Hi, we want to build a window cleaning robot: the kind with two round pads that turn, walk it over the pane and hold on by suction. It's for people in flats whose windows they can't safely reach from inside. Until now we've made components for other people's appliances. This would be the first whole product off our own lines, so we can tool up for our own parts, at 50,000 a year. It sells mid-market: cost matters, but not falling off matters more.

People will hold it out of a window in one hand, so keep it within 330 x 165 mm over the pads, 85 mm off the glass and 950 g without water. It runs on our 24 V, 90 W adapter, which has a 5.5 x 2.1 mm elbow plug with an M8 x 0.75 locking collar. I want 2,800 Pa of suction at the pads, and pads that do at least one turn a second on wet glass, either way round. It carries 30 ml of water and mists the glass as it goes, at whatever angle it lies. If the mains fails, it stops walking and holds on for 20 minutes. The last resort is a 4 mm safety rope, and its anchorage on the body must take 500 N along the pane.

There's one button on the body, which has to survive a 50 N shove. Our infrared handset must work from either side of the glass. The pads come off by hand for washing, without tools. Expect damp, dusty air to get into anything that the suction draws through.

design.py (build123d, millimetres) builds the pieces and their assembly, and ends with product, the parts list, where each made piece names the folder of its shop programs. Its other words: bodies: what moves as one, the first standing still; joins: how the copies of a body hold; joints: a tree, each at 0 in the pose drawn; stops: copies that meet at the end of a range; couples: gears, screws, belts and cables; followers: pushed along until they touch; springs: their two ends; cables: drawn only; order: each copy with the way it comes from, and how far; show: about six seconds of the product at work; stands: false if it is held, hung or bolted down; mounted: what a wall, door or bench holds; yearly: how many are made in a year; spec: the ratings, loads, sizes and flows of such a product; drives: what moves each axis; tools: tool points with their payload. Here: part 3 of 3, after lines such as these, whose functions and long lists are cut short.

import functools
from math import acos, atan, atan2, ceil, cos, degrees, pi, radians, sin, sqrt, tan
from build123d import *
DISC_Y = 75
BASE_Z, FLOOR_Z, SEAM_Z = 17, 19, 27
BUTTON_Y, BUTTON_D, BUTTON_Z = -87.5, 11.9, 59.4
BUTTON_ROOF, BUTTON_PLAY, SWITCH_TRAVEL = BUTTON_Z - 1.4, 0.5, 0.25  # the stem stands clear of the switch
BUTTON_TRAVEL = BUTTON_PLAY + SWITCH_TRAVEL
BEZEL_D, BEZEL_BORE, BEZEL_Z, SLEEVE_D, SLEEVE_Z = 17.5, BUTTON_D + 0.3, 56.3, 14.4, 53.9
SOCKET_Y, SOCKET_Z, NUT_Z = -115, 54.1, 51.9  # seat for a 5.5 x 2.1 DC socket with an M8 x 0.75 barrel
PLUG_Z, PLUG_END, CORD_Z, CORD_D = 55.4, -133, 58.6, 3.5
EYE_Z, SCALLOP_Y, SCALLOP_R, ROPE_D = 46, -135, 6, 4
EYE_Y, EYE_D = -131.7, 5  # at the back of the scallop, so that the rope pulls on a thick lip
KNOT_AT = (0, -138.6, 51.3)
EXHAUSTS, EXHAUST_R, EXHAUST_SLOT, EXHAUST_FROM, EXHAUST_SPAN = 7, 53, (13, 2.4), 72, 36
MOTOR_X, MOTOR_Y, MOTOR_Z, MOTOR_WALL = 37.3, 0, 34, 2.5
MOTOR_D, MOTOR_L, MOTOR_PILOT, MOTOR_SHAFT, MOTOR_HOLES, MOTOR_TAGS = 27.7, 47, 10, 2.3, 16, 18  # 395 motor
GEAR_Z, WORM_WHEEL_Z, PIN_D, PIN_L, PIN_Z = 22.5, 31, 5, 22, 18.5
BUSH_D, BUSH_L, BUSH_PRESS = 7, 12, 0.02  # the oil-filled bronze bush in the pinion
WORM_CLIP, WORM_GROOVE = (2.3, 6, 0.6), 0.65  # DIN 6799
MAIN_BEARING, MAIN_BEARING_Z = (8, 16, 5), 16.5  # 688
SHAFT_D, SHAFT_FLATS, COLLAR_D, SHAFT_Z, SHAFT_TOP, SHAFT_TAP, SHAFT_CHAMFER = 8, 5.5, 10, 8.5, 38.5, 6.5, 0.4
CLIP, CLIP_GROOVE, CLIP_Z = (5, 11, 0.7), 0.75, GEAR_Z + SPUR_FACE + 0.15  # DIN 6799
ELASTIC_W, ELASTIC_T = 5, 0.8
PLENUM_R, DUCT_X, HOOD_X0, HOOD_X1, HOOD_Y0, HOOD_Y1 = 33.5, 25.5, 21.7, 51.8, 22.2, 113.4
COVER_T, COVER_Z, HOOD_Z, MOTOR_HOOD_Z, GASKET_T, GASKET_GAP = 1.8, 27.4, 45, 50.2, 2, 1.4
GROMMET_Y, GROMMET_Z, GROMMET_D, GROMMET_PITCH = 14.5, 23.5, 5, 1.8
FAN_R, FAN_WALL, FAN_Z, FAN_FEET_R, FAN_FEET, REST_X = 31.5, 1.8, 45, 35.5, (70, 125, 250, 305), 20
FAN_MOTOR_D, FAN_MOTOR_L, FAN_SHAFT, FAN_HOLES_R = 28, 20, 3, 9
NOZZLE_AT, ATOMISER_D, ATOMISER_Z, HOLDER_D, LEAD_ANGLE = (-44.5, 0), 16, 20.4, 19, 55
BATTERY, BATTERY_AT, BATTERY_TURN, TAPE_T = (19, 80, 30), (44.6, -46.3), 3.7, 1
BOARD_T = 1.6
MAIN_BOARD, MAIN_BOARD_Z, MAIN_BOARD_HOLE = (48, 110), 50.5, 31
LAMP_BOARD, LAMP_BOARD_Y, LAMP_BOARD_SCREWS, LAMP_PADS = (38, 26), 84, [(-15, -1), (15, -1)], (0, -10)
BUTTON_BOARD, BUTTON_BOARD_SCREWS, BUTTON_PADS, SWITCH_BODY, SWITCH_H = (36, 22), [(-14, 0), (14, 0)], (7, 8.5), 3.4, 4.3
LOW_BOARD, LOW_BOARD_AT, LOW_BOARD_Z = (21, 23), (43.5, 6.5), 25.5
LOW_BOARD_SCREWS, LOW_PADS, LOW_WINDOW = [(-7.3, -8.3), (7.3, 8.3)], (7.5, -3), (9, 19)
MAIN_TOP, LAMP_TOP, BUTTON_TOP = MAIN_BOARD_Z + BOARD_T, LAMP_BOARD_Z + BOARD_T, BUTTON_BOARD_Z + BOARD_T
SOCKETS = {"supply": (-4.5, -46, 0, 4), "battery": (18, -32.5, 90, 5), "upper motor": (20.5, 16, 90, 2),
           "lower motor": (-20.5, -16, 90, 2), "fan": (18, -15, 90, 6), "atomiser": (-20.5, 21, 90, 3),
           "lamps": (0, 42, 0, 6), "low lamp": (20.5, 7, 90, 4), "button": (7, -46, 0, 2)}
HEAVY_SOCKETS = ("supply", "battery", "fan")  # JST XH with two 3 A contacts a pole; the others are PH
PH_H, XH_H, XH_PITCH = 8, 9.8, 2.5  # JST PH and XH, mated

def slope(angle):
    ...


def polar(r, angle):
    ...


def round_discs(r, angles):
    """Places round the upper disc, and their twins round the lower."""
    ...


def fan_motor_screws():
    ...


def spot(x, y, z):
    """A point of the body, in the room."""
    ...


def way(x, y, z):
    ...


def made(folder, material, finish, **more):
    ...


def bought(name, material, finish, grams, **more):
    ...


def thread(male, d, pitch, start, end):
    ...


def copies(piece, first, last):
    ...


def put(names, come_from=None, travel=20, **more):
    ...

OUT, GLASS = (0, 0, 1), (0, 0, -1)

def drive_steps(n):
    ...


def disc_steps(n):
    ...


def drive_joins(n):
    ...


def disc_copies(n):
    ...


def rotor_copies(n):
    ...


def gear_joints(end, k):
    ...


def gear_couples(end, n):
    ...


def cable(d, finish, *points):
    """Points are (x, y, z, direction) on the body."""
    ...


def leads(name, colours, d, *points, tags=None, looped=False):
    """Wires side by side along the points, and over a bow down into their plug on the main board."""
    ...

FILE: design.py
def motor_leads(name, k):
    """From both sleeved tags down to the floor, out through the grommet in the duct's wall, and up to the plug."""
    (x, y, _, _), z, top = SOCKETS[name], GROMMET_Z, MAIN_TOP + PH_H
    tag_y, tag_z = DISC_Y + MOTOR_Y - MOTOR_L - 3.2, MOTOR_Z - 1.4
    inner = [(MOTOR_X - MOTOR_TAGS / 2, tag_y, tag_z, GLASS), (DUCT_X - 2, tag_y - 2.5, z + 0.6, (-0.7, -0.7, -0.2))]
    outer = [(MOTOR_X + MOTOR_TAGS / 2, tag_y, tag_z, GLASS), (MOTOR_X + 2, tag_y + 0.3, z, LEFT), (DUCT_X + 1, tag_y + 0.3, z - 0.8, LEFT)]

    def rest(s):
        lane, bend = GROMMET_Y + s * GROMMET_PITCH / 2, 4.5 - s * GROMMET_PITCH / 2
        return [(DUCT_X - 1 - bend, lane + bend, z, DOWNWARD), (DUCT_X - 1, lane, z, RIGHT), (DUCT_X + 2.8, lane, z, RIGHT),
                (DUCT_X + 6.2, lane, z + 3.4, OUT), (DUCT_X + 6.2, k * y + s, FAN_Z, OUT), (k * x + 6.6, k * y + s, top - 4, OUT),
                (k * x + 6.6, k * y + s, top, OUT), (k * x + 3.3, k * y + s, top + 3.3, LEFT), (k * x, k * y + s, top, GLASS)]

    return [cable(1, f"{colour} plastic", *((k * px, k * py, pz, (k * to[0], k * to[1], to[2])) for px, py, pz, to in points))
            for colour, points in (("red", inner + rest(1)), ("black", outer + rest(-1)))]


UPWARD, DOWNWARD, LEFT, RIGHT = (0, 1, 0), (0, -1, 0), (-1, 0, 0), (1, 0, 0)
FAN_Y, BATTERY_Y, LOW_Y = (SOCKETS[name][1] for name in ("fan", "battery", "low lamp"))
SUPPLY_X, BUTTON_X = (SOCKETS[name][0] for name in ("supply", "button"))
LEAD_Z, LOOP_X = 54.3, 30  # with their slack, the shell's two leads let it be lifted 80 mm to reach their plugs
PACK_X = BATTERY_AT[0] - BATTERY[0] / 2 - (BATTERY_Y - BATTERY_AT[1]) * slope(BATTERY_TURN)  # where its leads leave the pack
RISER_X = MAIN_BOARD[0] / 2 + 1.3
SPRAY_WAY = (*polar(1, LEAD_ANGLE), 0)
CABLES = [
    cable(CORD_D, "#141a26 rubber", (0, PLUG_END, CORD_Z, DOWNWARD), (0, -165, CORD_Z - 1, DOWNWARD), (2, -200, CORD_Z - 3, (0.1, -1, 0))),
    cable(ROPE_D, "#8d7663 fabric", (0, KNOT_AT[1] - 4, KNOT_AT[2], DOWNWARD), (1, -200, KNOT_AT[2], DOWNWARD)),
    *leads("supply", ("red", "red", "black", "black"), 1.2, (0, SOCKET_Y - 4.4, SOCKET_Z - 18.9, DOWNWARD),
           (-4, SOCKET_Y - 9.5, SOCKET_Z - 14.5, (-0.7, 0, 1)),
           (-9, SOCKET_Y - 2, HOOD_Z + 1.2, UPWARD), (SUPPLY_X, -76, HOOD_Z + 1.2, UPWARD), (SUPPLY_X, -60, 53.5, (0, 1, 1)),
           tags=[(x, SOCKET_Y, SOCKET_Z - 14.5, GLASS) for x in (-2.1, -0.9, 0.9, 2.1)]),
    *leads("battery", ("red", "red", "yellow", "black", "black"), 1.1, (PACK_X, BATTERY_Y, 38, LEFT), (RISER_X, BATTERY_Y, 46, OUT)),
    *leads("fan", ("red", "red", "black", "black", "blue", "yellow"), 1.1, (FAN_MOTOR_D / 2 + 1, FAN_Y, FAN_Z + 1.8, RIGHT),
           (RISER_X - 3.7, FAN_Y, FAN_Z + 1.8, RIGHT), (RISER_X, FAN_Y, FAN_Z + 5.5, OUT)),
    *motor_leads("upper motor", 1), *motor_leads("lower motor", -1),
    *leads("atomiser", ("red", "black"), 0.8, (NOZZLE_AT[0] + 5.5 * SPRAY_WAY[0], 5.5 * SPRAY_WAY[1], ATOMISER_Z - 0.4, SPRAY_WAY),
           (NOZZLE_AT[0] + 15 * SPRAY_WAY[0], 15 * SPRAY_WAY[1], ATOMISER_Z - 0.6, SPRAY_WAY), (-31.5, 18.5, 27, OUT), (-29, 20, 46, (0.3, 0, 1))),
    *leads("lamps", ("red", "black", "white", "blue", "green", "yellow"), 1, (LAMP_PADS[0], LAMP_BOARD_Y + LAMP_PADS[1], LAMP_TOP, OUT),
           (0, 69.5, LEAD_Z, DOWNWARD), (0, 59.5, LEAD_Z, DOWNWARD)),
    *leads("button", ("white", "black"), 1, (BUTTON_PADS[0], BUTTON_Y + BUTTON_PADS[1], BUTTON_TOP, OUT), (BUTTON_X, -75, LEAD_Z - 0.8, UPWARD),
           (BUTTON_X + 4.6, -70.4, LEAD_Z - 0.8, RIGHT), (LOOP_X, -70.4, LEAD_Z, RIGHT), (LOOP_X + 4.6, -65.8, LEAD_Z, UPWARD),
           (LOOP_X, -61.2, LEAD_Z, LEFT), (BUTTON_X + 4.6, -61.2, LEAD_Z + 1, LEFT), (BUTTON_X, -56.6, LEAD_Z + 1.5, UPWARD), looped=True),
    *leads("low lamp", ("red", "black", "white", "blue"), 1,
           (LOW_BOARD_AT[0] + LOW_PADS[0], LOW_BOARD_AT[1] + LOW_PADS[1], LOW_BOARD_Z + BOARD_T, OUT),
           (49, 5, 42, (-0.4, 0.2, 1)), (32, LOW_Y, FAN_Z + 2.6, LEFT), (27.1, LOW_Y, FAN_Z + 7.5, OUT)),
]

DISC_MOTOR = "brushed DC motor 395, 24 V 18 W, 7000 rpm, 25 mN m at 1 A"
FAN_MOTOR = "brushless fan motor 2820 with driver and ball bearings, 12 to 24 V 40 W, 25000 rpm"
SWITCH = "tactile switch 6 x 6 x 4.3, 2.5 N"
CONNECTORS = [*(f"{name.capitalize()} connector-1" for name in HEAVY_SOCKETS), *copies("Two-way connector", 1, 3),
              "Three-way connector-1", "Four-way connector-1", "Six-way connector-1"]
BODY = [f"{piece}-1" for piece in (
    "Chassis", "Shell", "Window", "Badge", "Label", "Button ring", "Button spring", "Button board", "Switch", "Lamp board",
    "Power socket", "Socket nut", "Power plug", "Rope plate", "Rope knot",
    "Plenum cover", "Plenum gasket", "Fan housing", "Fan stator", "Tank", "Tank floor", "Wick", "Wick plug", "Filler cap",
    "Atomiser holder", "Atomiser", "Battery tape", "Battery",
    "Lower window", "Lower board", "Main board", "Pressure sensor", "Sensor gasket")] + CONNECTORS + [name for piece, count in {
        "Gear case": 2, "Gear lid": 2, "Main bearing outer": 2, "Top bearing outer": 2, "End bearing outer": 2, "Idler pin": 2,
        "Disc motor": 2, "Grommet": 2, "Drive screw": 6, "Cover screw": 6,
        "Fan screw": 4, "Shell screw": 6, "Lid screw": 6, "Tank screw": 2, "Board screw": 10,
        "Motor screw": 7}.items() for name in copies(piece, 1, count)]

product = {
    "name": "HCR11 window cleaning robot",
    "yearly": 50000,
    "pieces": {
        "Chassis": made("chassis", "ABS", "#16171b plastic"),
        "Shell": made("shell", "ABS", "#f2f4f7 plastic"),
        "Window": made("window", "PC", "#0c0e14 plastic"),
        "Lower window": made("lower_window", "PC", "#2a2d36 plastic"),
        "Badge": made("badge", "ABS", "#0c0e14 plastic"),
        "Label": made("label", "PET", "#14181e plastic"),
        "Button ring": made("button_ring", "ABS", "#0c0e14 plastic"),
        "Button": made("button", "ABS", "#f2f4f7 plastic"),
        "Button spring": made("button_spring", "stainless steel 304", "stainless steel"),
        "Rope plate": made("rope_plate", "stainless steel 304", "stainless steel"),  # quarter hard
        "Gear case": made("gear_case", "PBT-GF30", "#2c2d30 plastic"),
        "Gear lid": made("gear_lid", "PBT-GF30", "#2c2d30 plastic"),
        "Idler pinion": made("idler_pinion", "sintered steel", "steel"),
        "Idler gear": made("idler_gear", "acetal (POM)", "white plastic"),
        "Output gear": made("output_gear", "PA6-GF30", "#e4dcc0 plastic"),
        "Worm": made("worm", "brass C360", "brass"),
        "Output shaft": made("output_shaft", "stainless steel 303", "stainless steel",
                             threads=[thread(False, 3, 0.5, (0, 0, SHAFT_Z), (0, 0, SHAFT_Z + SHAFT_TAP))]),
        "Wheel": made("wheel", "PA6-GF30", "#1b1c1f plastic"),
        "Wheel seal": made("wheel_seal", "silicone", "#3a3b3f plastic"),
        "Cleaning ring": made("cleaning_ring", "ABS", "#1b1c1f plastic"),
        "Ring gasket": made("ring_gasket", "foam", "black foam"),
        "Cloth": made("cloth", "fabric", "#8f908b fabric"),
        "Plenum cover": made("plenum_cover", "ABS", "#3c3e44 plastic"),
        "Plenum gasket": made("plenum_gasket", "foam", "black foam"),
        "Sensor gasket": made("sensor_gasket", "foam", "black foam"),
        "Fan housing": made("fan_housing", "ABS", "#26272b plastic"),
        "Impeller hub": made("impeller_hub", "brass C360", "brass"),
        "Impeller": made("impeller", "PA6-GF30", "#cfcab8 plastic"),
        "Impeller shroud": made("impeller_shroud", "PA6-GF30", "#cfcab8 plastic"),
        "Tank": made("tank", "ABS", "#060a1c plastic"),
        "Tank floor": made("tank_floor", "ABS", "#060a1c plastic"),
        "Wick": made("wick", "felt", "white felt"),
        "Wick plug": made("wick_plug", "felt", "white felt"),
        "Filler cap": made("filler_cap", "silicone", "#08090d plastic"),
        "Atomiser holder": made("atomiser_holder", "silicone", "#d9dad6 plastic"),
        "Battery tape": made("battery_tape", "foam", "black foam"),
        "Main board": made("main_board", "FR4", "green"),
        "Lamp board": made("lamp_board", "FR4", "green"),
        "Button board": made("button_board", "FR4", "green"),
        "Lower board": made("lower_board", "FR4", "green"),
        "Disc motor": bought(DISC_MOTOR, "steel", "zinc steel", 80,
                             threads=[thread(False, 2.5, 0.45, (0, k * MOTOR_HOLES / 2, 0), (0, k * MOTOR_HOLES / 2, -4)) for k in (1, -1)]),
        "Disc motor shaft": bought(DISC_MOTOR, "steel", "steel", 2.3),
        "Fan stator": bought(FAN_MOTOR, "aluminium", "aluminium", 28,
                             threads=[thread(False, 2.5, 0.45, (*at, 0), (*at, 3.8)) for at in fan_motor_screws()]),
        "Fan rotor": bought(FAN_MOTOR, "steel", "blackened steel", 20),
        "Main bearing outer": {"bought": "BEARING 688"},
        "Main bearing inner": {"bought": "BEARING 688"},
        "Top bearing outer": {"bought": "BEARING 685"},
        "Top bearing inner": {"bought": "BEARING 685"},
        "End bearing outer": {"bought": "BEARING 623"},
        "End bearing inner": {"bought": "BEARING 623"},
        "Worm clip": {"bought": f"DIN6799 {WORM_CLIP[0]}"},
        "Idler pin": {"bought": f"ISO2338 {PIN_D}x{PIN_L}"},
        "Idler bush": bought(f"oil-filled sintered bronze bush {PIN_D} x {BUSH_D} x {BUSH_L}", "sintered bronze", "brass", 1.5),
        "Gear clip": {"bought": f"DIN6799 {CLIP[0]}"},
        "Wheel washer": bought("ISO 7093 large washer M3, stainless", "stainless steel 304", "stainless steel", 0.35),
        "Wheel screw": {"bought": "ISO7045 M3x6 with locking patch", "finish": "stainless steel"},
        "Motor screw": {"bought": "ISO7045 M2.5x5 with locking patch"},
        **{f"{use} screw": {"bought": "TAPPING 2.9x9.5"} for use in ("Drive", "Cover", "Fan", "Shell")},
        **{f"{use} screw": {"bought": "TAPPING 2.2x6.5"} for use in ("Lid", "Tank", "Board")},
        "Battery": bought("lithium polymer pack 4S 14.8 V 900 mAh 5C with 6 A protection board and thermistor", "plastic", "#2458b8 plastic", 88),
        "Atomiser": bought("piezo mesh atomiser disc 16 mm, 108 kHz 2 W", "stainless steel 316", "stainless steel", 0.7),
        "Pressure sensor": bought("gauge pressure sensor XGZP6859D, 0 to -10 kPa", "plastic", "black plastic", 0.4),
        "Cloth elastic": bought(f"knitted elastic tape {ELASTIC_W} x {ELASTIC_T}", "fabric", "#a5a6a1 fabric", 0.8),
        "Grommet": bought(f"slit EPDM drop-in grommet for two 1 mm wires, for a {GROMMET_D} mm notch", "rubber EPDM", "black rubber", 0.1),
        "Switch": bought(SWITCH, "plastic", "black plastic", 0.2),
        "Switch plunger": bought(SWITCH, "plastic", "black plastic", 0.05),
        "Power socket": bought("DC socket 5.5 x 2.1 with locking thread, 24 V 5 A", "brass", "blackened steel", 4.5,
                               threads=[thread(True, 8, 0.75, (0, 0, 0), (0, 0, -8)), thread(True, 8, 0.75, (0, 0, 1.2), (0, 0, 3.7))]),
        "Socket nut": {"bought": "ISO4035 M8x0.75"},
        "Power plug": bought("DC elbow plug 5.5 x 2.1 with locking collar, 24 V 5 A", "PVC", "#15181c plastic",
                             4, threads=[thread(False, 8, 0.75, (0, 0, 0), (0, 0, 2.5))]),
        "Rope knot": bought("braided polyester safety rope 4 mm, 1500 N, its knotted end", "rope", "#8d7663 fabric", 1.5),
        **{f"{name.capitalize()} connector": bought(f"JST XH {SOCKETS[name][3]}-way header with keyed plug, two contacts a pole, 6 A",
                                                    "PA6", "white plastic", 0.2 * SOCKETS[name][3]) for name in HEAVY_SOCKETS},
        **{f"{word}-way connector": bought(f"JST PH {n}-way header with keyed plug", "PA6", "white plastic", 0.1 * n)
           for word, n in (("Two", 2), ("Three", 3), ("Four", 4), ("Six", 6))},
    },
    # The discs grip the pane in turn, and the body swings round the one that grips; here that is always the lower
    "bodies": {
        "lower disc": disc_copies(2),
        "body": BODY,
        "upper disc": disc_copies(1),
        "upper idler": ["Idler pinion-1", "Idler bush-1", "Idler gear-1"], "upper rotor": rotor_copies(1),
        "lower idler": ["Idler pinion-2", "Idler bush-2", "Idler gear-2"], "lower rotor": rotor_copies(2),
        "fan": ["Fan rotor-1", "Impeller hub-1", "Impeller-1", "Impeller shroud-1"],
        "button": ["Button-1"],
        "plunger": ["Switch plunger-1"],
    },
    "joins": [
        *drive_joins(1), *drive_joins(2),
        *([f"{piece}-1", "Shell-1", "glue"] for piece in ("Window", "Badge", "Label", "Button ring")),
        ["Lower window-1", "Chassis-1", "glue"], ["Battery tape-1", "Chassis-1", "glue"], ["Battery-1", "Battery tape-1", "glue"],
        ["Plenum gasket-1", "Plenum cover-1", "glue"], ["Impeller hub-1", "Fan rotor-1", "press"], ["Impeller-1", "Impeller hub-1", "overmould"],
        ["Impeller shroud-1", "Impeller-1", "weld"], ["Tank-1", "Tank floor-1", "weld"],  # both by ultrasound
        ["Filler cap-1", "Tank-1", "snap"],  # its anchor snaps in for good; its flap peels open for filling and has no joint
        ["Sensor gasket-1", "Pressure sensor-1", "glue"], *([name, "Chassis-1", "press"] for name in copies("Grommet", 1, 2)),
        ["Switch-1", "Button board-1", "solder"], *([name, "Main board-1", "solder"] for name in CONNECTORS + ["Pressure sensor-1"]),
    ],
    "joints": [
        {"name": "lower disc", "type": "hinge", "on": "lower disc", "moves": "body", "at": spot(0, -DISC_Y, MAIN_BEARING_Z + 2), "axis": way(*GLASS)},
        {"name": "upper disc", "type": "hinge", "on": "body", "moves": "upper disc", "at": spot(0, DISC_Y, MAIN_BEARING_Z + 2), "axis": way(*OUT)},
        *gear_joints("upper", 1), *gear_joints("lower", -1),
        {"name": "fan", "type": "hinge", "on": "body", "moves": "fan", "at": spot(0, 0, FAN_Z + 2), "axis": way(*OUT)},
        {"name": "button", "type": "slide", "on": "body", "moves": "button", "at": spot(0, BUTTON_Y, BEZEL_Z),
         "axis": way(*GLASS), "range": [0, BUTTON_TRAVEL]},
        {"name": "switch", "type": "slide", "on": "body", "moves": "plunger", "at": spot(0, BUTTON_Y, BUTTON_TOP + SWITCH_BODY),
         "axis": way(*GLASS), "range": [0, SWITCH_TRAVEL]},
    ],
    "followers": [{"joint": "switch", "between": ["Switch plunger-1", "Button-1"], "toward": -1}],
    "springs": [{"copy": "Button spring-1", "from": ["body", spot(0, BUTTON_Y, BUTTON_TOP + SWITCH_BODY)],
                 "to": ["button", spot(0, BUTTON_Y, BUTTON_ROOF)]}],
    "stops": [{"joint": "button", "at": 0, "between": ["Button-1", "Button ring-1"]},
              {"joint": "button", "at": BUTTON_TRAVEL, "between": ["Button-1", "Switch plunger-1"]},
              {"joint": "switch", "at": SWITCH_TRAVEL, "between": ["Switch plunger-1", "Switch-1"]}],
    "couples": [*gear_couples("upper", 1), *gear_couples("lower", 2)],

    # A lead of 8.7 degrees at a friction of 0.085 gives the worm 0.62, and the train 0.59: 23 mN m at 0.9 A x 100 x 0.59 at each disc,
    #   and 46 mN m at the limit of 1.83 A. Wiping at 1.1 N m leaves 5.6 W in a case, half of the time; the suction air flows round it.
    # No brake is needed: at rest both discs grip the pane. The fan's peak is that of its run-up; its driver draws 40 W at most.
    "drives": [
        {"joint": "upper disc", "by": ["Disc motor-1", "Disc motor shaft-1"], "rated": 1.35, "peak": 2.7, "speed": 420},
        {"joint": "lower disc", "by": ["Disc motor-2", "Disc motor shaft-2"], "rated": 1.35, "peak": 2.7, "speed": 420},
        {"joint": "fan", "by": ["Fan stator-1", "Fan rotor-1"], "rated": 0.012, "peak": 0.018, "speed": 150000},
    ],
    "tools": [{"on": "Tank-1", "at": spot(NOZZLE_AT[0], 24, 37), "payload_kg": 0.03}],  # the water
    # Rails: VM, 24 V 3.75 A from the adapter (socket, supply leads, 5 A fuse F1): discs 1.83 + fan 1.67 + atomiser 0.08 + logic 0.03 = 3.61 A.
    #   VSYS, 24 V or the pack's 14.8 V, 6 A (diode pairs D1, D5 and D2, D6); the fan takes 3.4 A of it from an empty pack.
    #   3.3 V, 0.2 A (converter U2 from VSYS); 9 V, 10 mA (U9 from VM) for the gate driver.
    #   Charge, 0.5 A then 16.8 V (U3 from VM, which ends it and watches the thermistor; Q5 holds it off while the fan runs).
    #   It takes two hours from empty, and the controller starts the fan only on a charged pack.
    # Battery: doubled battery leads with the thermistor, fuse F2 (6.3 A), and switch Q3, which the controller holds on only while the fan runs.
    #   Parked on the pack, the fan is governed to 22500 rpm: 29 W and 2.3 kPa, 49 N on the two discs for 10 N of weight.
    #   With diodes and logic that is 30.5 W, and 0.85 x 13.3 Wh last 22 min.
    # Disc motors: bridges U4, U5 on VM, whose common shunt limits both together to 1.83 A; motor leads. They stop with the mains, and at the button.
    # Fan: its own driver on VSYS; doubled fan leads with PWM and tacho. Atomiser: gate driver U8, Q1 and L2 on VM, atomiser leads.
    # Inertial sensor U6 and pressure sensor U7: I2C on the main board. Lamps and remote receivers: lamp leads. Button: button leads.
    # Leads are soldered through the small boards; the bead of hot melt that relieves them there is left out
    "cables": CABLES,
    "order": [
        put("Chassis-1"), put("Lower window-1", GLASS, 6),
        drive_steps(1), put("@drive 1", OUT, 35), drive_steps(2), put("@drive 2", OUT, 35), put(copies("Drive screw", 1, 6), OUT, 30),
        put(copies("Grommet", 1, 2), OUT, 30),  # with the motors' leads, whose plugs then lie outside the plenum
        put("Lower board-1", OUT, 25), put(copies("Board screw", 5, 6), OUT, 30),
        {"group": "cover", "steps": [put("Plenum cover-1"), put("Plenum gasket-1", GLASS, 6)]},
        put("@cover", OUT, 30), put(copies("Cover screw", 1, 6), OUT, 35),
        {"group": "fan", "steps": [
            put("Fan housing-1"), put(["Fan stator-1", "Fan rotor-1"], OUT, 22), put(copies("Motor screw", 5, 7), GLASS, 20),
            # the impeller is moulded on its hub, not pushed on
            {"group": "impeller", "steps": [put("Impeller hub-1"), put("Impeller-1", GLASS, 10), put("Impeller shroud-1", GLASS, 6)]},
            put("@impeller", GLASS, 15)]},
        # the fan is run up on its own motor and balanced to G 6.3, 0.07 g mm, by trimming the shroud's land
        put("@fan", OUT, 28), put(copies("Fan screw", 1, 4), OUT, 40),
        {"group": "sprayer", "steps": [
            put("Tank floor-1"), put("Wick-1", OUT, 6), put("Tank-1", OUT, 8), put("Wick plug-1", GLASS, 8),
            {"group": "nozzle", "steps": [put("Atomiser-1"), put("Atomiser holder-1", in_place="opened")]}, put("@nozzle", GLASS, 6)]},
        put("@sprayer", OUT, 45), put(copies("Tank screw", 1, 2), GLASS, 15),
        put("Battery tape-1", OUT, 40), put("Battery-1", OUT, 40),
        {"group": "main board", "steps": [put("Main board-1"), put(CONNECTORS, OUT, 6), put("Pressure sensor-1", GLASS, 6),
                                          put("Sensor gasket-1", GLASS, 8)]},
        put("@main board", OUT, 25), put(copies("Board screw", 1, 4), OUT, 20),
        put("Lamp board-1", OUT, 20), put(copies("Board screw", 7, 8), OUT, 20),
        {"group": "shell", "steps": [
            put("Shell-1"), put(["Window-1", "Badge-1", "Label-1", "Button ring-1"], OUT, 22), put("Button-1", GLASS, 35),
            put("Button spring-1", GLASS, 35),
            {"group": "switch", "steps": [put("Button board-1"), put(["Switch-1", "Switch plunger-1"], OUT, 6)]},
            put("@switch", GLASS, 30), put(copies("Board screw", 9, 10), GLASS, 32),
            put("Power socket-1", OUT, 35), put("Socket nut-1", GLASS, 28), put("Rope plate-1", GLASS, 20), put("Rope knot-1", in_place="tied")]},
        put("@shell", OUT, 45), put(copies("Shell screw", 1, 6), GLASS, 42), put("Filler cap-1", OUT, 25),
        *disc_steps(1), *disc_steps(2), put("Power plug-1", OUT, 25),
    ],
    "show": [
        {"move": {"button": BUTTON_TRAVEL}, "seconds": 0.3},
        {"move": {"button": 0, "fan": 1440}, "light": True, "seconds": 0.7},
        {"move": {"lower disc": 28, "upper disc": 400, "fan": 4320}, "seconds": 1.3},
        {"move": {"lower disc": -28, "upper disc": -300, "fan": 8640}, "seconds": 2.2},
        {"move": {"lower disc": 0, "upper disc": 0, "fan": 11520}, "seconds": 1.3},
    ],
    # Suction holds both discs on the pane with 30 N each
    "stands": False,
    "mounted": ["Cloth-2"],
    "spec": {"size": [145, None, 295], "grams": 950, "volts": 24, "watts": 90, "run_hours": 0.33,
             "flows": [{"of": "air", "bar": 0.028, "in": spot(*inlet, 8), "out": spot(*outlet, BASE_Z + 1), "bore": 2}
                       for inlet, outlet in zip(round_discs(42, [0]), round_discs(EXHAUST_R, [EXHAUST_FROM]))],
             "work": [{"drive": "button", "by": "finger", "out": "switch", "travel": SWITCH_TRAVEL, "newtons": 2.5}],
             "loads": [{"on": "Button-1", "newtons": 50, "way": way(*GLASS), "at": spot(0, BUTTON_Y, BUTTON_Z)},
                       # the rope's 50 kg
                       {"on": "Shell-1", "newtons": 500, "way": way(*DOWNWARD), "at": spot(0, EYE_Y - EYE_D / 2, EYE_Z - 2)}]},
}
